We need a small pair of long-nose locking pliers for mechanics and fitters who work in tight places. They want to clamp a small part, take the hand away and have the tool stay put. They also bend wire with such a tool, so it should snip soft wire up to 1.6 mm. Plan on 300,000 a year.

Closed up for storage, it has to fit a 165 mm pocket in our tool roll, and it should weigh no more than 180 g. Keep the tips under 4 mm wide. The nose must reach 30 mm into a 9 mm wide gap, and the jaws must open at least 45 mm at the tips. Flat work is mostly about 5 mm thick and should seat along the whole straight face; there will be round work too. I want 500 N at the tips from a 150 N squeeze, and nothing may bend at 1,000 N on the tips. Some people will squeeze with 250 N. Prying at the jaws mustn't unlock it, yet the hand that holds it must be able to let it go from that full 1,000 N clamp, gloves on, with no more than 65 N. The gap gets set with oily fingers, or with the 3 mm hexagon key that's already in the roll.

It will live in damp vans and see a drop of oil now and then. We're a general hand-tool maker: machining, presswork, casting, forging, wire work, welding and brazing, moulding, heat treatment and plating are all in house or at regular suppliers.

## Design

**What the hand and the work ask for**

Two demands pull against each other. The tool must stay locked when the jaws are pried, and it must let go from a 1,000 N clamp with 65 N from a gloved hand. That points to a toggle that stops just past its straight line: the work's own force then holds it shut, and only a small movement frees it.

I put the jaw pivot 57.8 mm behind the tips, which leaves about 91 mm behind it for the handles and the adjuster. The lower handle pivots on the moving jaw 21 mm below the jaw pivot, and the thrust runs from there up to an adjusting screw at the rear. That line passes 17.6 mm from the jaw pivot. With 1,000 N acting 2 mm behind the tips, the thrust is 1,000 × 55.8 / 17.6 = 3,170 N. It splits into 2,900 N along the screw and 1,280 N up into the fixed handle. The jaw pivot carries about 3,690 N.

**Staying locked, and letting go**

The simplest toggle has one link from the lower handle to the screw. Its joint would lie 22.5 mm from the handle's pivot. To release it, the handle must overcome the thrust on a 0.92 mm arm, plus friction in the joints. At a friction coefficient of 0.15 that is about 72 N at 90 mm along the handle: too much.

A release trigger would be the usual answer, but it is one more lever to find with gloves on, inside a handle only 7 mm wide between its walls.

I split the chain instead. A compound link sits inside the lower handle, pivoted only 9.6 mm from the handle's own pivot, and a toggle link runs from it to the screw. When squeezed, the handle's floor bears on the compound link and the two move as one lever. To release, the fingers push the handle outward and only the short arm has to swing back across the line. The same sum gives (3,170 × 0.72 + 0.15 × 3,170 × 5.0) / 90, about 52 N. After 6.5 degrees between handle and link, two flanges on the handle catch the link's tail and pull the chain open.

Locked, the two middle joints lie 0.6 and 0.55 mm past the line. A projection on the toggle link lands in the bottom of the compound link, so prying only presses the links harder on their stops.

The screw turns and the link doesn't, so a pinned joint there would need a swivel. I let a round heel, 6.9 mm across, rock against the screw's flat end and the flat inside of the handle's back. The price is that something must keep the heel in place. A tension spring does that and also opens the jaws, pulling with 14 N when they are shut. A bought 2 x 8 spring pin crosses the heel. The handle's edges turn in until they are 3.6 mm apart, so the 3.2 mm link passes between them and the pin can't.

**Opening wide**

At the shut setting the handle alone opens the tips about 16 mm. The rest comes from the M6 x 1 screw: 15 turns out gives 52 mm. It can back off 21 turns and advance 4.5, always with 6.5 mm of thread engaged.

**A slim nose that takes 1,000 N**

The nose is 3.4 mm wide at the tip and 8 mm at its root, 37.5 mm back. About 13 mm behind the tip it is 5 mm wide and 5.5 mm high above the teeth: 1,000 × 10.8 / (5 × 5.5² / 6) is about 430 MPa. The hollow for round work, further back, sees much the same. Forged 42CrMo4 at 54 HRC keeps its teeth, but their roots are drawn sharp and need a radius; the notch stress has to be worked out.

Each straight face falls back 2.4 degrees, so the faces are parallel with the tips 4.8 mm apart. Behind the coarse-toothed hollow a 9 mm blade closes on an anvil. I set the anvil 0.15 mm back so that the tips touch first and the jaws flex the blade shut. At 0.05 mm the blade would land too soon on very thin work, with perhaps 260 to 410 N at the tips on 0.1 mm. At the blade's front end the jaws flex about 0.033 mm for every 100 N at the tips, so the further 0.1 mm adds some 300 N.

**Handles from sheet**

Solid handles in these outlines would add roughly 80 g and break the mass limit. Both are therefore pressed channels of 1.8 mm sheet, which also house the links.

The fixed handle is S355. Its rear end is curled into a tube, brazed shut and tapped for the screw. The fixed jaw is brazed between its cheeks in the same furnace pass. At the rated clamp the channel sees about 400 MPa behind the pivot, more than plain S355 takes, so the frame is hardened as one piece after brazing. Its yield must then be measured against 1.8 × 400 = 720 MPa, as the grade guarantees none in that state.

The lower handle is C45, hardened to 44 HRC. Mild strip would bend more tightly, but I estimate 320 MPa from a 250 N squeeze beside the flanges, and it would yield there. C45 wants an inner bend radius of 1.5 thicknesses, 2.7 mm, and a relief at each end of the curled flanges.

The compound link is 1.3 mm C45 wrapped into a U; the toggle link is blanked from 3.2 mm C45 plate. Pivots are 3.88 mm in 4 mm holes. The three rivets are headed from 23MnB4 and induction hardened on the shank only, so that their tails can still be formed. The pin between the links is plain and flush, shut in by the handle's walls. The screw is cold headed with a rolled thread, a fluted head for oily fingers and a socket for the 3 mm key.

Steel parts get 8 µm of nickel, the spring gets zinc, and the bought spring pin is oiled. The spring and all hardened plated parts need baking against hydrogen cracking. A moulded TPU grip covers the open side of the lower handle, where the fingers push to release.

**Putting it together**

Close the fixed handle round its jaw and braze; then drill the pivot, tap, harden and plate. Hang the spring on its tab. Press the keeper pin into the toggle link and pin that to the compound link. Hook the lower handle over the link's tail at a slant, swing it home and set its rivet. Feed the linkage into the frame, add the moving jaw, set the last two rivets and hook the spring into the jaw. Run in the screw, then slide on and bond the grip.

**Against the brief**

- Pocket, 165 mm: met, 149 mm with the tips together. Each turn out adds 1 mm, so the screw goes in before stowing.
- Mass, 180 g: met, 160 g.
- Tips under 4 mm: met, 3.4 mm. Reach of 30 mm into a 9 mm gap: met, at most 8 mm wide over 37.5 mm.
- Opening, 45 mm: met, 52 mm at 15 turns.
- Flat work of about 5 mm: to be tested. The faces are parallel there, but the tip's edge stands about 0.07 mm proud of the teeth, so the jaws must flex that much before the whole face seats. On 1.6 mm sheet only the front teeth bear.
- Round work: to be tested, over diameters still to be asked for.
- 500 N from a 150 N squeeze: to be tested; I estimate 120 N. On 0.1 mm work the tips should reach 560 to 710 N before the blade lands. On foil thinner than about 0.05 mm it may land a little short of 500 N.
- 1,000 N without bending: to be tested. On paper, frame aside, nothing bends: the toggle link's notched waist is the weakest place and should yield at about twice that. But the heel meets the screw on a line, at √(2,900 / 3.2 × 115,000 / (π × 3.45)), about 3,100 MPa, and may press a shallow mark into it, so its end must be case hardened, and the heel induction hardened.
- 250 N squeeze: to be tested. On rigid work in the hollow I estimate 1.6 to 1.8 times the rated thrust, which leaves little over at that waist: it must be made deeper.
- Staying locked when pried: not shown. Stop tolerances and 0.12 mm of play per pivot have to be summed against the 0.55 mm past the line.
- Release within 65 N: to be tested. It takes about 52 N at the handle's end, but more than 65 N if the push lands over 18 mm ahead of there. Two grooves in the grip mark where to push, at least 76 mm from the handle's pivot: 4,660 / 76 = 61 N. A friction coefficient of 0.17 instead of 0.15 would already take that just past 65 N, so the pivots must be tried dry as well as oiled, and given a lasting lubricant: at 0.2 it takes 72 N. Gloved fingers get only 16 to 19 mm of room there, also to be tried.
- 1.6 mm soft wire: to be tested. At some 400 MPa it needs about 800 N at the blade, equal to 230 N at the tips. Flexing the jaws until the blade meets its anvil takes another 520 to 700 N there, depending on the play in the pivot. Together that is 750 to 930 N, or a squeeze of about 180 to 225 N at 120 N for every 500 N. A 150 N squeeze may leave a web just under 0.1 mm thick, to be bent through. That stays open: the anvil must come about 0.1 mm forward, which costs tip force on very thin work, or the buyer be asked whether 225 N will do.
- Fingers or 3 mm key: met, by the 12.8 mm fluted head and 3.05 mm socket.
- Damp: to be tested. The nickel may craze where rivet tails are formed after plating; if so, they need sealing.
- 300,000 a year: not shown; furnace and riveting times have to be worked out.

Two more trade-offs remain. The lower handle's front rivet stands only about one diameter from the fork's end, though the clamp load pushes away from that edge. Closing the fixed handle's rear into a barrel and tube needs a die of its own, and that step has to be proven first.

design.py (build123d, millimetres) builds the pieces and their assembly, and ends with product, the parts list, where each made piece names the folder of its shop programs. Its other words: bodies: what moves as one, the first standing still; joins: how the copies of a body hold; joints: a tree, each at 0 in the pose drawn; after: joints that move first; flexible: thin and springy; stops: copies that meet at the end of a range; loops: pins that close a linkage; springs: their two ends; order: each copy with the way it comes from, and how far; show: about six seconds of the product at work; stands: false if it is held, hung or bolted down; set: formed after fitting; yearly: how many are made in a year; spec: the ratings, loads, sizes and flows of such a product; turn: leaves its place by turning.

FILE: design.py
"""Long-nose locking pliers with a compound toggle and no release trigger."""
from math import cos, radians, sin, sqrt, tan

from build123d import *


# Pieces are drawn in side view: x to the rear, y up, z across. Outlines are lists of (x, y, corner radius).
# Pivots, from a point on the screw's axis. Locked, C lies 0.6 and D 0.55 past the line from B to E.
A = Vector(0, -1.5)  # moving jaw in fixed handle
B = Vector(-4, -22.5)  # lower handle on moving jaw
C = Vector(4.5, -18.1)  # compound link in lower handle
D = Vector(16.4, -12.9)  # toggle link in compound link
E = Vector(47, 0)  # centre of the toggle link's round heel
AXIS_HIGH = 40.9
RELEASE_SWING, TOGGLE_SWING = 6.5, 54
SCREW_IN, SCREW_OUT = -4.5, 21.3  # turns: to the end of the thread, and until the open lower handle meets the fixed one
SHEET = 1.8  # both handles
HOLE, SHANK = 4, 3.88  # all four pivots
RIVET_HEAD, RIVET_RIM, RIVET_HIGH = 5.4, 0.6, 1.4  # set to a stop, so that the pivots turn

# Jaws: origin at A, x along the line on which they meet. The tips touch first; the blade lands on its anvil as the jaws flex.
JAW_TILT, PLATE, DRAFT, JAW_EDGE = 7, 4.8, 5, 0.4
TIP, NOSE_END, TIP_WIDE, FLANK_TAPER = -57.8, -20.3, 3.4, 3.5
NOSE = [(TIP, 0, 0), (TIP, 3.6, 0.8), (NOSE_END, 12.6, 7.3), (NOSE_END, 0, 0)]
FINE_TEETH, FINE_PITCH, FINE_FIRST, FACE_SLOPE, TOOTH_ANGLE = 24, 1.05, Vector(-57, 0.7), 2.4, 82
GULLETS = [FINE_FIRST + Vector(i * FINE_PITCH, 0).rotate(Axis.Z, FACE_SLOPE) for i in range(FINE_TEETH)]
GULLETS += [Vector(p) for p in [(-31.6, 2.1), (-30.2, 2.5), (-28.5, 2.9), (-26.7, 3.2), (-24.9, 3.2), (-23.1, 3), (-21.3, 2.5)]]
CUTTER_END, ANVIL, RELIEF, RELIEF_HIGH, EDGE_BEVEL = -11.3, 2, 14, 4.4, 35
ANVIL_BACK = 0.15  # from the line on which the tips meet; the jaws flex this far at about 500 N on the tips
FIXED_JAW = [(-32, ANVIL_BACK, 0), (-32, 9.2, 0), (-28, 10.7, 0), (-14.6, 13.9, 0.8), (-14.6, 10.4, 0.5),
             (1, 8.3, 0.8), (1, 6.3, 0.8), (-5, 6.3, 5), (-7, 0.7, 1), (CUTTER_END + 0.5, ANVIL_BACK, 0)]  # tang
CREST, CREST_HALF = [(-19, 12.1, 0), (-8.7, 11.5, 50), (0, 9.75, 0), (0, 6.8, 0), (-19, 6.8, 0)], 1.35  # bears under the handle's back
MOVING_JAW = [(-32, 0, 0), (-32, -9.2, 0), (-26, -11.2, 0), (-20.2, -11.7, 7), (-7.6, -26.1, 4.3), (-1.4, -22, 4.3), (-2.2, -16.2, 1.5),
              (2.1, -14.2, 3), (2, -6, 5), (5.4, -2, 4), (5.4, 5.2, 5), (-4.3, 5.2, 4), (-6.2, -0.7, 1.5), (CUTTER_END + 0.5, 0, 0)]  # lobes
JAW_B = (B - A).rotate(Axis.Z, -JAW_TILT)
EYE, EYE_HOLE, EYE_WEB, EYE_RECESS = Vector(-1, -11.8), 3.2, 2.2, 8.8
PANEL_AT, PANEL, PANEL_TILT, PANEL_DEEP = (-12.5, -12.2), (8.6, 3.8), -52, 0.4

# Fixed handle: origin on the screw's axis, above A.
# Sections are (x, top, half width, shoulder radius, foot of the straight wall, length of wall below it, curl of that length).
CHEEK = PLATE / 2 + 0.1 + SHEET
STRAIGHT = (-1.2, 10.4, 0.2)
CHEEKS = [(x, top, CHEEK, 3.5, *STRAIGHT) for x, top in [(-17, 10.3), (-9, 10.6), (-1, 10), (7, 9)]]
FLARE = [CHEEKS[-1], *[(*row, *STRAIGHT) for row in [(15, 7.7, 4.5, 4), (23, 6.4, 5, 4.3), (31, 5.55, 5.7, 4.4), (38, 5.3, 6.1, 4.5)]]]
BACK = FLARE[-1][1:5]  # between its shoulders it is flat, as wide as the toggle link's heel
TURN_IN = [(x, *BACK, length, curl) for x, length, curl in [(FLARE[-1][0], 5.2, 0.1), (40.5, 5.35, 16), (43, 5.65, 49), (45.5, 5.8, 64)]]
BARREL = [TURN_IN[-1], (67.5, *TURN_IN[-1][1:])]
NECK = [BARREL[-1], (69.5, 5.2, 5.85, 4.5, -1.2, 5.8, 68), (71.5, 4.9, 5.25, 4.5, -0.9, 5.6, 77), (73.5, 4.4, 4.5, 4.3, -0.3, 5.3, 87)]
THREAD, PITCH, THREAD_MOUTH = 6, 1, 6.6  # ISO M6
TUBE, TUBE_END, TUBE_EDGE, SEAM = THREAD - PITCH + 2 * SHEET, 80.3, 0.2, 0.4  # the sheet's end is curled to the tap's core size and brazed shut
HANDLE_SIDE = [(-16.3, 12, 0), (-15.5, 5.2, 10), (-12.4, -1.5, 10), (-10.8, -9.4, 6.5), (11, -6.5, 60), (FLARE[-1][0], -6.5, 0), (FLARE[-1][0], 12, 0)]
DIMPLE_AT, DIMPLE, DIMPLE_DEEP = (-12.4, -1.2), 4.6, 0.35
TAB_ROOT, TAB_LONG, TAB_WIDE, TAB_BEND, TAB_RADIUS = Vector(31.5, 5.5), 6, 2, 60, 1  # the part inside

# Lower handle: origin at B. Its back is two slopes that meet at the knee.
KNEE, KNEE_RADIUS, FRONT_SLOPE, REAR_SLOPE = Vector(43.5, 0.1), 75, 9, -17
REAR = Pos(KNEE) * Rot(0, 0, REAR_SLOPE)  # x along the handle's rear, y up from its back
LEVER_HALF, LEVER_BEND = 5.3, 1.5 * SHEET  # the back and the flanges take the least inner radius of C45
LEVER_CORNER = LEVER_BEND + SHEET
BEAD_BEFORE_KNEE, BEAD_STEP, BEAD_ARC, BEAD_RAMP = 30, 0.3, 69, 5  # degrees round the corner, from the back
FORK_BEFORE_BEAD = 7.8  # from here on, the fork is flat down to its foot
JOGGLE_AT, JOGGLE_LONG, JOGGLE_LEAN = (3.7, 0), 1.8, 7
FLANGE_SLOPE, FLANGE_TOP, FLANGE_GAP, FLANGE_FRONT, FLANGE_END = -9, 10.4, 1.4, -1.6, 5.3
FLANGES = Pos(KNEE) * Rot(0, 0, FLANGE_SLOPE)  # x along the two flanges that are curled over the channel; their front edges sweep back
CURL_FROM, CURL_TO, CURL_FOOT = -2.4, FLANGE_END + 0.5, FLANGE_TOP - LEVER_CORNER
NOTCH, NOTCH_FOOT = 2.2, CURL_FOOT - SHEET / 2  # a relief at each end of the flanges, past the start of their bend
FLANGE_SIDE = [(FLANGE_FRONT - NOTCH - 1, 7.5, 1.5), (FLANGE_FRONT - NOTCH, NOTCH_FOOT, 1), (FLANGE_FRONT, NOTCH_FOOT, 1),
               (FLANGE_FRONT, CURL_FOOT + SHEET, 1.5), (1.1, FLANGE_TOP + 0.5, 0), (FLANGE_END, FLANGE_TOP + 0.5, 0),
               (FLANGE_END, NOTCH_FOOT, 1), (FLANGE_END + NOTCH, NOTCH_FOOT, 1), (FLANGE_END + NOTCH + 1, 6.15, 1)]
FLANGE_PLAN = [(LEVER_HALF - SHEET, CURL_FROM, 0), (LEVER_HALF - SHEET, FLANGE_FRONT, 0), (FLANGE_GAP / 2, 1.5, 1.5), (FLANGE_GAP / 2, CURL_TO, 0)]
WALL_TOP = 7.3
LEVER_END = [(44.5, WALL_TOP, 0), (50.3, -1.5, 0)]
LEVER_SIDE = [(9, -9, 0), (5.8, -3.9, 0.5), (-4.5, -5.5, 4.3), (-3.2, 4, 4.3), (3.8, 6.6, 10), (8.5, 9.9, 15), (21.5, 13.6, 24)]
LEVER_SIDE += [(*tuple((frame * Pos(x, y)).position)[:2], r) for frame, corners in ((FLANGES, FLANGE_SIDE), (REAR, LEVER_END)) for x, y, r in corners]

LINK_SHEET, LINK_RADIUS, LINK_BOTTOM, LINK_FRONT, LINK_TAIL, TAIL_RISE = 1.3, 2, -4.3, -3.2, Vector(38.8, -2), 4
LINK_HALF, TAIL_ROOT = LINK_RADIUS + LINK_SHEET, LINK_TAIL - Vector(6, 0).rotate(Axis.Z, FLANGE_SLOPE - RELEASE_SWING + TAIL_RISE)
LINK_WALL = [(LINK_FRONT, 2.7, 3), (13.4, 10.5, 3.9), (20, 4.3, 8), (TAIL_ROOT.X, TAIL_ROOT.Y, 8), (LINK_TAIL.X, LINK_TAIL.Y, 0)]

# Toggle link: origin at D. Its solid heel rocks against the screw's end and the handle's back. Its nose is the opening stop and its projection the locked one.
TOGGLE_PLATE, HEEL, HEEL_LEAN, STOP_LAND = 3.2, 2 * (BACK[0] - SHEET - 0.05), 30, 1
HEEL_SIDES = [E - D + Vector(0, way * HEEL / 2).rotate(Axis.Z, HEEL_LEAN) for way in (1, -1)]
TOGGLE = [(-11.9, -1.2, 1.3), (-1, 3.4, 8), (7.1, 6, 3), (11.9, 3.8, 3), (15.1, 8.3, 6), *((p.X, p.Y, 0) for p in HEEL_SIDES),
          (23.9, 4.6, 12), (19.8, 0.2, 8), (19.1, -8.2, 1.5), (14, -8.2, 1.5), (9, -4, 6), (-1, -4.2, 6)]
LINK_FLOOR, STOPS = C.Y + LINK_BOTTOM + LINK_HALF - sqrt(LINK_RADIUS**2 - STOP_LAND**2 / 4) - D.Y, (0, TOGGLE_SWING)
STOP_BEVEL = [(STOP_LAND / 2, LINK_FLOOR, 0), (STOP_LAND / 2 + 2, LINK_FLOOR + 2, 0), (STOP_LAND / 2 + 2, LINK_FLOOR - 3, 0)]
# An ISO 8752 spring pin (2.4 when free) through the heel spans the barrel, over the turned-in edges.
# Even with the jaws shut and the linkage folded, it can't come far enough forward to pass them
KEEPER_AT, KEEPER, KEEPER_LONG, KEEPER_WALL, KEEPER_SLOT = E - D + Vector(-0.6, -1.2), 2, 8, 0.4, 0.24

# Adjusting screw: origin at its flat end, z to the rear
SCREW_AT, SCREW_POINT, SCREW_CONE = E + Vector(HEEL / 2, 0), 4.6, 1.2
UNDER_HEAD, HEAD, HEAD_HIGH, FLUTES, FLUTE, FLUTE_DEEP = 36, 12.8, 4.6, 12, 4, 0.45
FLUTE_PLACES = PolarLocations(HEAD / 2 + FLUTE / 2 - FLUTE_DEEP, FLUTES).locations
SOCKET, SOCKET_DEEP = 3.05, 3  # for an ISO 2936 key of 3 mm

# Grip: origin at the knee, x along the handle's rear. Sections are (x, crown, shoulder height, half width, bottom).
GRIP_NOSE = [(4.8, 10.6, 9.2, 6.5, -2), (8, 12, 10.3, 7.6, -2.7), (12, 12.3, 10.5, 8, -3)]
GRIP_BODY = [GRIP_NOSE[-1], (56, 12.3, 10.5, 8.5, -3)]
GRIP_SHOULDER, GRIP_END_AT, GRIP_END_LEAN, GRIP_END_RADIUS, GRIP_END_EDGE = 1.2, Vector(51.3, 3.6), 33, 45, 1
GRIP_OPEN = [(0, 12.5, 0), (13.5, 3.9, 10), (37, 3.9, 2), (44.5, -4, 0), (0, -4, 0)]
GROOVES, GROOVE, GROOVE_TOP, GROOVE_SWEEP, GROOVE_ARC = (34.5, 39.5), 1.4, 12.6, 17, 90

# Spring: open coils, from the hook that bears in the jaw's eye to the hook on the handle's tab
SPRING_WIRE, SPRING_OUTER, SPRING_COILS = 0.6, 4.8, 21  # number of coils
SPRING_HOOK = SPRING_OUTER - SPRING_WIRE
SPRING_FREE = SPRING_COILS * SPRING_WIRE + 2 * SPRING_HOOK  # close wound
SPRING_FROM, SPRING_TO = A + (EYE + Vector(0.9, 0.3)).rotate(Axis.Z, JAW_TILT), Vector(35.7, 2.15)
SPRING_FITTED = (SPRING_TO - SPRING_FROM).length


def outline(corners):
    with BuildLine() as edge:
        FilletPolyline([c[:2] for c in corners], radius=[c[2] for c in corners], close=True)
    face = Face(edge.wire())
    return face if face.normal_at().Z > 0 else -face


def both_sides(corners):
    return corners + [(-x, y, r) for x, y, r in corners[::-1]]


def across(x):
    return Plane.ZY.offset(-x)


def drafted(corners, high):
    with BuildPart() as block:
        extrude(outline(corners), high)
        draft(block.faces().filter_by(Plane.XY, reverse=True), Plane.XY, DRAFT)
    return block.part


def jaw_forging(plate, nose, side, stock=0):
    """A plate with the thicker, tapered nose on it. Side is 1 for the upper jaw and -1 for the lower; stock is left on the flanks."""
    with BuildPart() as beak:
        add(drafted([(x, side * y, r) for x, y, r in nose], PLATE + stock))
        split(bisect_by=Plane((TIP, 0, TIP_WIDE / 2 + stock)).rotated((0, -FLANK_TAPER, 0)), keep=Keep.BOTTOM)
    with BuildPart() as jaw:
        add(drafted(plate, PLATE / 2))
        chamfer([e for e in jaw.faces().sort_by(Axis.Z)[-1].edges() if abs(e.center().Y) > 1], JAW_EDGE)
        with BuildSketch(Plane((NOSE_END, 0, ANVIL / 2)).rotated((side * RELIEF, 0, 0))):  # the cutter's relief
            Rectangle(2 * (CUTTER_END - NOSE_END), 2 * RELIEF_HIGH)
        extrude(amount=4, taper=-25, mode=Mode.SUBTRACT)
        add(beak.part)
        if side < 0:
            with BuildSketch(Plane((EYE.X, EYE.Y, EYE_WEB / 2))):
                Circle(EYE_RECESS / 2)
            with BuildSketch(Plane((*PANEL_AT, PLATE / 2 - PANEL_DEEP))):
                RectangleRounded(*PANEL, 0.8, rotation=PANEL_TILT)
            extrude(amount=2.5, taper=-30, mode=Mode.SUBTRACT)
        else:
            crest = drafted(CREST, CREST_HALF)
            add(crest)
            extrude(crest.faces().sort_by(Axis.Z)[-1], PLATE / 2 - CREST_HALF, taper=45)
        mirror(about=Plane.XY)
    return jaw.part


def gullets(side):
    reach = 4 * tan(radians(TOOTH_ANGLE / 2))
    with BuildSketch() as vees:
        with Locations([(p.X, side * p.Y) for p in GULLETS]):
            Polygon((0, 0), (-side * reach, -side * 4), (side * reach, -side * 4), align=None)
    return vees.sketch


def make_fixed_jaw():
    with BuildPart() as jaw:
        add(jaw_forging(FIXED_JAW, NOSE, 1))
        extrude(gullets(1), PLATE, both=True, mode=Mode.SUBTRACT)
    return jaw.part


def make_moving_jaw():
    with BuildPart() as jaw:
        add(jaw_forging(MOVING_JAW, NOSE, -1))
        extrude(gullets(-1), PLATE, both=True, mode=Mode.SUBTRACT)
        with BuildSketch(across(NOSE_END)):  # the cutter's edge
            add(outline([(0, 0, 0), (2, -2 / tan(radians(EDGE_BEVEL)), 0), (2, 1, 0), (0, 1, 0)]))
            mirror(about=Plane.YZ)
        extrude(amount=NOSE_END - CUTTER_END, mode=Mode.SUBTRACT)
        with Locations((0, 0), JAW_B):
            Hole(HOLE / 2)
        with Locations(EYE):
            Hole(EYE_HOLE / 2)
    return jaw.part


def handle_face(top, half, shoulder, foot, length, curl, inset):
    """Corners of the handle's outer (inset 0) or inner (inset SHEET) face in section, from rim to rim."""
    side, turn = half - inset, radians(curl)
    bend = length / turn + SHEET / 2 - inset
    reach = bend * tan(turn / 2)
    rim = Vector(side, foot - reach) + Vector(0, -reach - 0.1).rotate(Axis.Z, -curl)
    return both_sides([(rim.X, rim.Y, 0), (side, foot - reach, bend), (side, top - inset, shoulder - inset)])


def handle_channel(*rear):
    """The trimmed front of the fixed handle, and the given runs of sections behind it."""
    with BuildPart() as channel:
        for rows in (CHEEKS, FLARE, *rear):
            loft([across(x) * outline(handle_face(*row, 0) + handle_face(*row, SHEET)[::-1]) for x, *row in rows], clean=False)
            if rows is FLARE:
                extrude(outline(HANDLE_SIDE), 10, both=True, mode=Mode.INTERSECT)
    return channel.part


def spring_tab():
    with BuildPart() as tab:
        with BuildLine() as middle:
            root = JernArc(TAB_ROOT - Vector(0, SHEET / 2), (1, 0), TAB_RADIUS + SHEET / 2, -TAB_BEND)
            PolarLine(root @ 1, TAB_LONG - root.length, -TAB_BEND)
        with BuildSketch(Plane(root @ 0, x_dir=(0, 0, 1), z_dir=(1, 0, 0))):
            Rectangle(TAB_WIDE - 0.1, SHEET)
        sweep(path=middle.line)
    return tab.part


def lanced_and_drilled(handle):
    """With the spring tab pushed in, the thread, and pivot A, which is placed from the anvil once the jaw is brazed in."""
    with BuildPart() as frame:
        add(handle)
        with Locations(TAB_ROOT + Vector(TAB_LONG / 2, 0)):
            Box(TAB_LONG, 3 * SHEET, TAB_WIDE, mode=Mode.SUBTRACT)
        add(spring_tab())
        with Locations(Plane.YZ.offset(TUBE_END)):
            CounterSinkHole(THREAD / 2, THREAD_MOUTH / 2, TUBE_END - NECK[1][0], 90)
        with Locations(A):
            Hole(HOLE / 2)
    return frame.part


def make_fixed_handle():
    with BuildPart() as handle:
        add(handle_channel(TURN_IN, BARREL, NECK))
        with BuildSketch(Plane.YZ.offset(NECK[-1][0])):
            Circle(TUBE / 2)
            with Locations((-TUBE / 2, 0)):
                Rectangle(SEAM, SEAM, rotation=45, mode=Mode.SUBTRACT)
        extrude(amount=TUBE_END - NECK[-1][0])
        chamfer(handle.faces().sort_by(Axis.X)[-1].edges().filter_by(GeomType.CIRCLE), TUBE_EDGE)
        for way in (1, -1):  # dimples, pushed into the cutter's relief; they hold the jaw in the furnace
            with BuildSketch(Plane.XY.offset(way * (CHEEK + 0.1))):
                with Locations(DIMPLE_AT):
                    Circle(DIMPLE / 2)
            dent = extrude(amount=-way * (DIMPLE_DEEP + 0.1), taper=45, mode=Mode.SUBTRACT)
            bulge = dent.moved(Pos(0, 0, -way * SHEET)) & extrude(outline(HANDLE_SIDE), 10, both=True, mode=Mode.PRIVATE)
            add(bulge.split(across(CUTTER_END - 0.2)))
    return lanced_and_drilled(handle.part)


def lever_section(inset, top):
    half, radius = LEVER_HALF - inset, LEVER_CORNER - inset
    with BuildSketch() as face:
        with BuildLine():
            back = Line((0, inset), (half - radius - BEAD_STEP, inset))
            bead = JernArc(back @ 1, (1, 0), radius, BEAD_ARC)
            wall = Polyline((0, top), (half, top), (half, LEVER_CORNER))
            corner = JernArc(wall @ 1, (0, -1), radius, BEAD_ARC + BEAD_RAMP - 90)
            Line(bead @ 1, corner @ 1)
            mirror(about=Plane.YZ)
        make_face()
    return face.face()


def lever_room(inset):
    """All that lies within the lower handle's outer face (inset 0) or its inner face (inset SHEET)."""
    slope = Vector(1, 0).rotate(Axis.Z, FRONT_SLOPE)
    bead, fork = KNEE - slope * BEAD_BEFORE_KNEE, CHEEK - inset
    with BuildPart() as room:
        with BuildLine() as back:
            FilletPolyline(bead, KNEE, (REAR * Pos(55, 0)).position, radius=KNEE_RADIUS)
        start = Plane(bead, x_dir=(0, 0, 1), z_dir=-slope)
        sweep(start * lever_section(inset, 22), back.line)
        extrude(start * outline(both_sides([(LEVER_HALF - inset, inset, LEVER_CORNER - inset), (LEVER_HALF - inset, 22, 0)])), 25)
        extrude(start.offset(FORK_BEFORE_BEAD) * outline(both_sides([(fork, inset, 0), (fork, 22, 0)])), 25 - FORK_BEFORE_BEAD)
        with BuildSketch(Plane(JOGGLE_AT, x_dir=Vector(1, 0).rotate(Axis.Z, JOGGLE_LEAN), z_dir=Vector(0, -1).rotate(Axis.Z, JOGGLE_LEAN))):
            add(outline([(-20, fork, 0), (inset / 4, fork, 0), (inset / 4 + 2 * JOGGLE_LONG, fork + 2 * (LEVER_HALF - CHEEK), 0), (-20, 9, 0)]))
            mirror(about=Plane.XZ)
        extrude(amount=30, both=True, mode=Mode.SUBTRACT)
    return room.part


def flange_room(inset):
    """All that lies under the flanges' outer face (inset 0) or their inner face (inset SHEET), down to the handle's back."""
    half = LEVER_HALF - inset
    with BuildPart() as room:
        with BuildSketch(across(CURL_FROM)):
            add(outline(both_sides([(half, -3, 0), (half, FLANGE_TOP - inset, LEVER_CORNER - inset)])))
        extrude(amount=CURL_FROM - CURL_TO)
        extrude(Plane.ZX * outline(both_sides(FLANGE_PLAN)), 12, both=True, mode=Mode.SUBTRACT)
    return FLANGES * room.part


def curl_room():
    """The stretch of the walls' top that is curled in."""
    with BuildPart() as room:
        with Locations(FLANGES * Pos(CURL_FROM, CURL_FOOT)):
            Box(CURL_TO - CURL_FROM, 10, 3 * LEVER_HALF, align=(Align.MIN, Align.MIN, Align.CENTER))
    return room.part


def make_lower_handle():
    with BuildPart() as lever:
        add(lever_room(0))
        add([lever_room(SHEET), curl_room()], mode=Mode.SUBTRACT)
        add((flange_room(0) & curl_room()) - flange_room(SHEET))
        extrude(outline(LEVER_SIDE), 10, both=True, mode=Mode.INTERSECT)
        with Locations((0, 0), C - B):
            Hole(HOLE / 2)
    return lever.part


def make_compound_link():
    with BuildPart() as link:
        with BuildSketch(across(LINK_FRONT)):
            with Locations((0, LINK_BOTTOM + LINK_HALF + 10)):
                SlotCenterToCenter(20, 2 * LINK_HALF, rotation=90)
                SlotCenterToCenter(20, 2 * LINK_RADIUS, rotation=90, mode=Mode.SUBTRACT)
        extrude(amount=LINK_FRONT - LINK_TAIL.X)
        extrude(outline([*LINK_WALL, (LINK_TAIL.X, LINK_BOTTOM - 1, 0), (LINK_FRONT, LINK_BOTTOM - 1, 0)]), 10, both=True, mode=Mode.INTERSECT)
        with Locations((0, 0), D - C):
            Hole(HOLE / 2)
    return link.part


def toggle_outline():
    with BuildSketch() as plate:
        add(outline(TOGGLE))
        with Locations(E - D):
            Circle(HEEL / 2)
    return plate.face()


def make_toggle_link():
    with BuildPart() as link:
        extrude(toggle_outline(), TOGGLE_PLATE / 2, both=True)
        for angle in STOPS:
            extrude(Rot(0, 0, -angle) * (across(0) * outline(both_sides(STOP_BEVEL))), 25, both=True, mode=Mode.SUBTRACT)
        Hole(HOLE / 2)
        with Locations(KEEPER_AT):
            Hole(KEEPER / 2)
    return link.part

def screw_profile(shank):
    top = UNDER_HEAD + HEAD_HIGH
    return outline([(0, 0, 0), (SCREW_POINT / 2, 0, 0), (shank / 2, SCREW_CONE, 0),
                    (shank / 2, UNDER_HEAD, 0.3), (HEAD / 2, UNDER_HEAD, 0.6), (HEAD / 2, top, 1), (0, top, 0)])


def make_screw():
    with BuildPart() as screw:
        revolve(Plane.XZ * screw_profile(THREAD), Axis.Z)
        top = Plane.XY.offset(UNDER_HEAD + HEAD_HIGH)
        with BuildSketch(top):
            with Locations(FLUTE_PLACES):
                Circle(FLUTE / 2)
        extrude(amount=-HEAD_HIGH, mode=Mode.SUBTRACT)
        with BuildSketch(top):
            RegularPolygon(SOCKET / 2, 6, major_radius=False)
        extrude(amount=-SOCKET_DEEP, mode=Mode.SUBTRACT)
    return screw.part

def rivet(half):
    """As set, over twice the given half width."""
    with BuildPart() as pin:
        with BuildSketch(Plane.XZ):
            with BuildLine():
                side = Polyline((0, half + RIVET_HIGH), (0, 0), (SHANK / 2, 0), (SHANK / 2, half), (RIVET_HEAD / 2, half), (RIVET_HEAD / 2, half + RIVET_RIM))
                TangentArc(side @ 0, side @ 1, tangent=(1, 0))
            make_face()
        revolve(axis=Axis.Z)
        mirror(about=Plane.XY)
    return pin.part


def make_jaw_rivet():
    return rivet(CHEEK)


def make_link_rivet():
    return rivet(LEVER_HALF)


def make_link_pin():  # flush, shut in by the lower handle's walls
    with BuildPart() as pin:
        Cylinder(SHANK / 2, 2 * LINK_HALF)
        fillet(pin.edges().filter_by(GeomType.CIRCLE), 0.2)
    return pin.part


def make_keeper_pin():
    with BuildPart() as pin:
        Cylinder(KEEPER / 2, KEEPER_LONG)
        chamfer(pin.edges().filter_by(GeomType.CIRCLE), KEEPER_WALL / 2)
        Hole(KEEPER / 2 - KEEPER_WALL)
        with Locations((-KEEPER / 2, 0)):
            Box(KEEPER, KEEPER_SLOT, KEEPER_LONG, mode=Mode.SUBTRACT)
    return pin.part


def make_spring():
    radius, hook = SPRING_OUTER / 2, SPRING_HOOK - SPRING_WIRE / 2
    with BuildPart() as spring:
        with BuildSketch(Plane.XY.offset(hook)):
            Circle(radius)
            Circle(radius - SPRING_WIRE, mode=Mode.SUBTRACT)
        extrude(amount=SPRING_FITTED - 2 * hook)
        with Locations((0, 0, radius), (0, 0, SPRING_FITTED - radius)):
            Torus(SPRING_HOOK / 2, SPRING_WIRE / 2, rotation=(90, 0, 0))
    return spring.part


def grip_section(x, crown, shoulder, half, bottom):
    with BuildSketch(across(x)) as section:
        with BuildLine():
            ThreePointArc((half, shoulder), (0, crown), (-half, shoulder))
            belly = bottom - (shoulder - bottom) / 3
            Bezier((-half, shoulder), (-half, belly), (half, belly), (half, shoulder))
        make_face()
        fillet(section.vertices(), GRIP_SHOULDER)
    return section.sketch


def grip_outside():
    with BuildPart() as grip:
        for rows in (GRIP_NOSE, GRIP_BODY):
            loft([grip_section(*row) for row in rows])
        with Locations(GRIP_END_AT - Vector(GRIP_END_RADIUS, 0).rotate(Axis.Z, GRIP_END_LEAN)):
            Sphere(GRIP_END_RADIUS, rotation=(0, 0, -90), mode=Mode.INTERSECT)
        fillet(grip.faces().filter_by(GeomType.SPHERE).edges(), GRIP_END_EDGE)
        extrude(outline(GRIP_OPEN), 10, both=True, mode=Mode.SUBTRACT)
        with Locations([Pos(x, GROOVE_TOP - GROOVE_SWEEP) * Rot(0, 90, 0) for x in GROOVES]):
            Torus(GROOVE_SWEEP, GROOVE / 2, major_angle=GROOVE_ARC, rotation=(0, 0, 90 - GROOVE_ARC / 2), align=None, mode=Mode.SUBTRACT)
    return grip.part


def grip_room(start=0):  # the end of the lower handle
    with BuildPart() as room:
        extrude(across(start) * lever_section(0, WALL_TOP), start - GRIP_BODY[-1][0])
        extrude(outline([*LEVER_END, (start, -1.5, 0), (start, WALL_TOP, 0)]), 10, both=True, mode=Mode.INTERSECT)
    return room.part


def make_grip():
    with BuildPart() as grip:
        add(grip_outside())
        add(grip_room(), mode=Mode.SUBTRACT)
    return grip.part


if __name__ == "__main__":
    side = Pos(0, 0, AXIS_HIGH) * Rot(90, 0, 0)
    jaws = side * Pos(A) * Rot(0, 0, JAW_TILT)
    jaw_rivet = make_jaw_rivet()
    assembly = Compound(children=[
        side * make_fixed_handle(),  # Fixed handle-1
        jaws * make_fixed_jaw(),  # Fixed jaw-1
        jaws * make_moving_jaw(),  # Moving jaw-1
        side * Pos(B) * make_lower_handle(),  # Lower handle-1
        side * Pos(B) * REAR * make_grip(),  # Grip-1
        side * Pos(C) * make_compound_link(),  # Compound link-1
        side * Pos(D) * make_toggle_link(),  # Toggle link-1
        side * Pos(SCREW_AT) * Rot(0, 90, 0) * make_screw(),  # Adjusting screw-1
        *[side * Pos(at) * jaw_rivet for at in (A, B)],  # Jaw rivet
        side * Pos(C) * make_link_rivet(),  # Link rivet-1
        side * Pos(D) * make_link_pin(),  # Link pin-1
        side * Pos(D + KEEPER_AT) * make_keeper_pin(),  # Keeper pin-1
        side * Plane(SPRING_FROM, x_dir=(0, 0, 1), z_dir=SPRING_TO - SPRING_FROM).location * make_spring(),  # Spring-1
    ])


def spot(point):
    return [point.X, 0, point.Y + AXIS_HIGH]


def hinge(name, on, moves, at, **more):
    return {"name": name, "type": "hinge", "on": on, "moves": moves, "at": spot(at), "axis": FRONT, **more}


FRONT, BELOW = [0, -1, 0], [0, 0, -1]
CLAMPING, SQUEEZE = 1000, 250  # newtons: rated at the tips, and a hand's full force
WIDE_OPEN = 15  # turns of the screw that let the tips open 52 mm
product = {
    "name": "Long-nose locking pliers",
    "yearly": 300000,
    "pieces": {
        # The fixed handle is closed, with the jaw laid in, before the frame is brazed, tapped, hardened and plated
        "Fixed handle": {"folder": "fixed_handle", "material": "structural steel S355", "finish": "nickel", "set": True,
                         "threads": [{"male": False, "d": THREAD, "pitch": PITCH, "from": [NECK[-1][0], 0, 0], "to": [TUBE_END, 0, 0]}]},
        "Fixed jaw": {"folder": "fixed_jaw", "material": "alloy steel 42CrMo4", "finish": "nickel"},
        "Moving jaw": {"folder": "moving_jaw", "material": "alloy steel 42CrMo4", "finish": "nickel"},
        "Lower handle": {"folder": "lower_handle", "material": "steel C45", "finish": "nickel"},
        "Grip": {"folder": "grip", "material": "TPU", "finish": "#3f4a86 plastic"},
        "Compound link": {"folder": "compound_link", "material": "steel C45", "finish": "nickel"},
        "Toggle link": {"folder": "toggle_link", "material": "steel C45", "finish": "nickel"},
        "Adjusting screw": {"folder": "screw", "material": "bolt steel 23MnB4", "finish": "nickel",
                            "threads": [{"male": True, "d": THREAD, "pitch": PITCH, "from": [0, 0, 0], "to": [0, 0, UNDER_HEAD - 1.5 * PITCH]}]},
        "Jaw rivet": {"folder": "jaw_rivet", "material": "bolt steel 23MnB4", "finish": "nickel", "set": True},
        "Link rivet": {"folder": "link_rivet", "material": "bolt steel 23MnB4", "finish": "nickel", "set": True},
        "Link pin": {"folder": "link_pin", "material": "alloy steel 42CrMo4", "finish": "nickel"},
        "Keeper pin": {"bought": "slotted spring pin ISO 8752 2 x 8", "material": "spring steel", "finish": "oiled spring steel", "grams": 0.12, "flexible": True},
        "Spring": {"folder": "spring", "material": "spring steel", "finish": "zinc steel"},
    },
    "bodies": {
        "frame": ["Fixed handle-1", "Fixed jaw-1", "Jaw rivet-1"],
        "jaw": ["Moving jaw-1"],
        "lever": ["Lower handle-1", "Grip-1", "Jaw rivet-2", "Link rivet-1"],
        "link": ["Compound link-1", "Link pin-1"],  # the pin floats in both links
        "toggle": ["Toggle link-1", "Keeper pin-1"],
        "screw": ["Adjusting screw-1"],
    },
    "joins": [
        ["Fixed jaw-1", "Fixed handle-1", "braze"],  # copper, in one furnace pass with the tube's seam
        ["Jaw rivet-1", "Fixed handle-1", "stake"], ["Jaw rivet-2", "Lower handle-1", "stake"], ["Link rivet-1", "Lower handle-1", "stake"],
        ["Grip-1", "Lower handle-1", "glue"], ["Keeper pin-1", "Toggle link-1", "press"],
    ],
    "joints": [
        # These two have no range of their own: they follow the other three, and the jaw opens 75 degrees at most
        hinge("jaw", "frame", "jaw", A),
        hinge("lever", "jaw", "lever", B),
        # The hand moves release and toggle; locked, the work's load holds both past centre on their stops at 0
        hinge("release", "lever", "link", C, range=[0, RELEASE_SWING], after={"toggle": 0, "adjust": 0}, holds_by="hand"),
        hinge("toggle", "link", "toggle", D, range=[0, TOGGLE_SWING], after={"release": 0, "adjust": 0}),
        # Past its range the screw leaves the heel and comes out; the pliers lock from about 0 turns on, at gaps to 51 mm
        {"name": "adjust", "type": "screw", "on": "frame", "moves": "screw", "at": spot(E), "axis": [1, 0, 0], "pitch": PITCH,
         "range": [SCREW_IN * 360, SCREW_OUT * 360], "after": {"release": 0, "toggle": TOGGLE_SWING}},
    ],
    # The screw only pushes: the spring keeps the heel against it, and the handle's back and turned-in edges guide the heel
    "loops": [{"type": "ball", "between": ["screw", "toggle"], "at": spot(E), "axis": [1, 0, 0]}],
    "stops": [*({"joint": "toggle", "at": at, "between": ["Toggle link-1", "Compound link-1"]} for at in (0, TOGGLE_SWING)),
              *({"joint": "release", "at": at, "between": ["Compound link-1", "Lower handle-1"]} for at in (0, RELEASE_SWING))],
    "springs": [{"copy": "Spring-1", "from": ["jaw", spot(SPRING_FROM)], "to": ["frame", spot(SPRING_TO)]}],
    "order": [
        {"group": "frame", "steps": [
            {"put": ["Fixed handle-1"]},
            {"put": ["Fixed jaw-1"], "from": [-1, 0, 0], "travel": 25}]},
        {"put": ["@frame"]},
        {"put": ["Spring-1"], "from": BELOW, "travel": 20},  # hung on the tab now, and stretched into the jaw's eye once that is riveted
        {"group": "linkage", "steps": [
            {"put": ["Toggle link-1"]},
            {"put": ["Keeper pin-1"], "from": FRONT, "travel": 10},
            {"put": ["Compound link-1"], "from": BELOW, "travel": 20},
            {"put": ["Link pin-1"], "from": FRONT, "travel": 10},
            # hooked over the link's tail at a slant, then swung up
            {"put": ["Lower handle-1"], "turn": {"at": spot(C + Vector(LINK_TAIL.X, LINK_BOTTOM)), "axis": FRONT, "angle": 15}, "path": [[8, 0, 0], [0, 0, -25]]},
            {"put": ["Link rivet-1"], "from": FRONT, "travel": 18}]},
        {"put": ["@linkage"], "turn": {"at": spot(E), "axis": FRONT, "angle": 12}, "path": [[-3.5, 0, 0], [-5, 0, -3.5], [0, 0, -25]]},
        {"put": ["Moving jaw-1"], "from": [-1, 0, -2], "travel": 45},
        {"put": ["Jaw rivet-1", "Jaw rivet-2"], "from": FRONT, "travel": 18},
        {"put": ["Adjusting screw-1"], "from": [1, 0, 0], "travel": 40},
        {"put": ["Grip-1"], "from": [cos(radians(REAR_SLOPE)), 0, sin(radians(REAR_SLOPE))], "travel": 50},
    ],
    "show": [{"move": {"release": release, "toggle": toggle, "adjust": turns * 360}, "seconds": seconds} for release, toggle, turns, seconds in
             [(RELEASE_SWING, 0, 0, 0.5), (0, TOGGLE_SWING, 0, 0.7), (0, TOGGLE_SWING, WIDE_OPEN, 1.4), (0, 0, WIDE_OPEN, 0.8),
              (0, TOGGLE_SWING, WIDE_OPEN, 0.7), (0, TOGGLE_SWING, 0, 1.2), (0, 0, 0, 0.8)]],
    "stands": False,
    "spec": {"size": [150, None, None], "grams": 160,
             "loads": [{"on": jaw, "newtons": CLAMPING, "way": [0, 0, way], "at": spot(A + Vector(TIP + 2, way).rotate(Axis.Z, JAW_TILT))}
                       for jaw, way in (("Fixed jaw-1", 1), ("Moving jaw-1", -1))]
             + [{"on": "Grip-1", "newtons": SQUEEZE, "way": [0, 0, 1]}]},
}
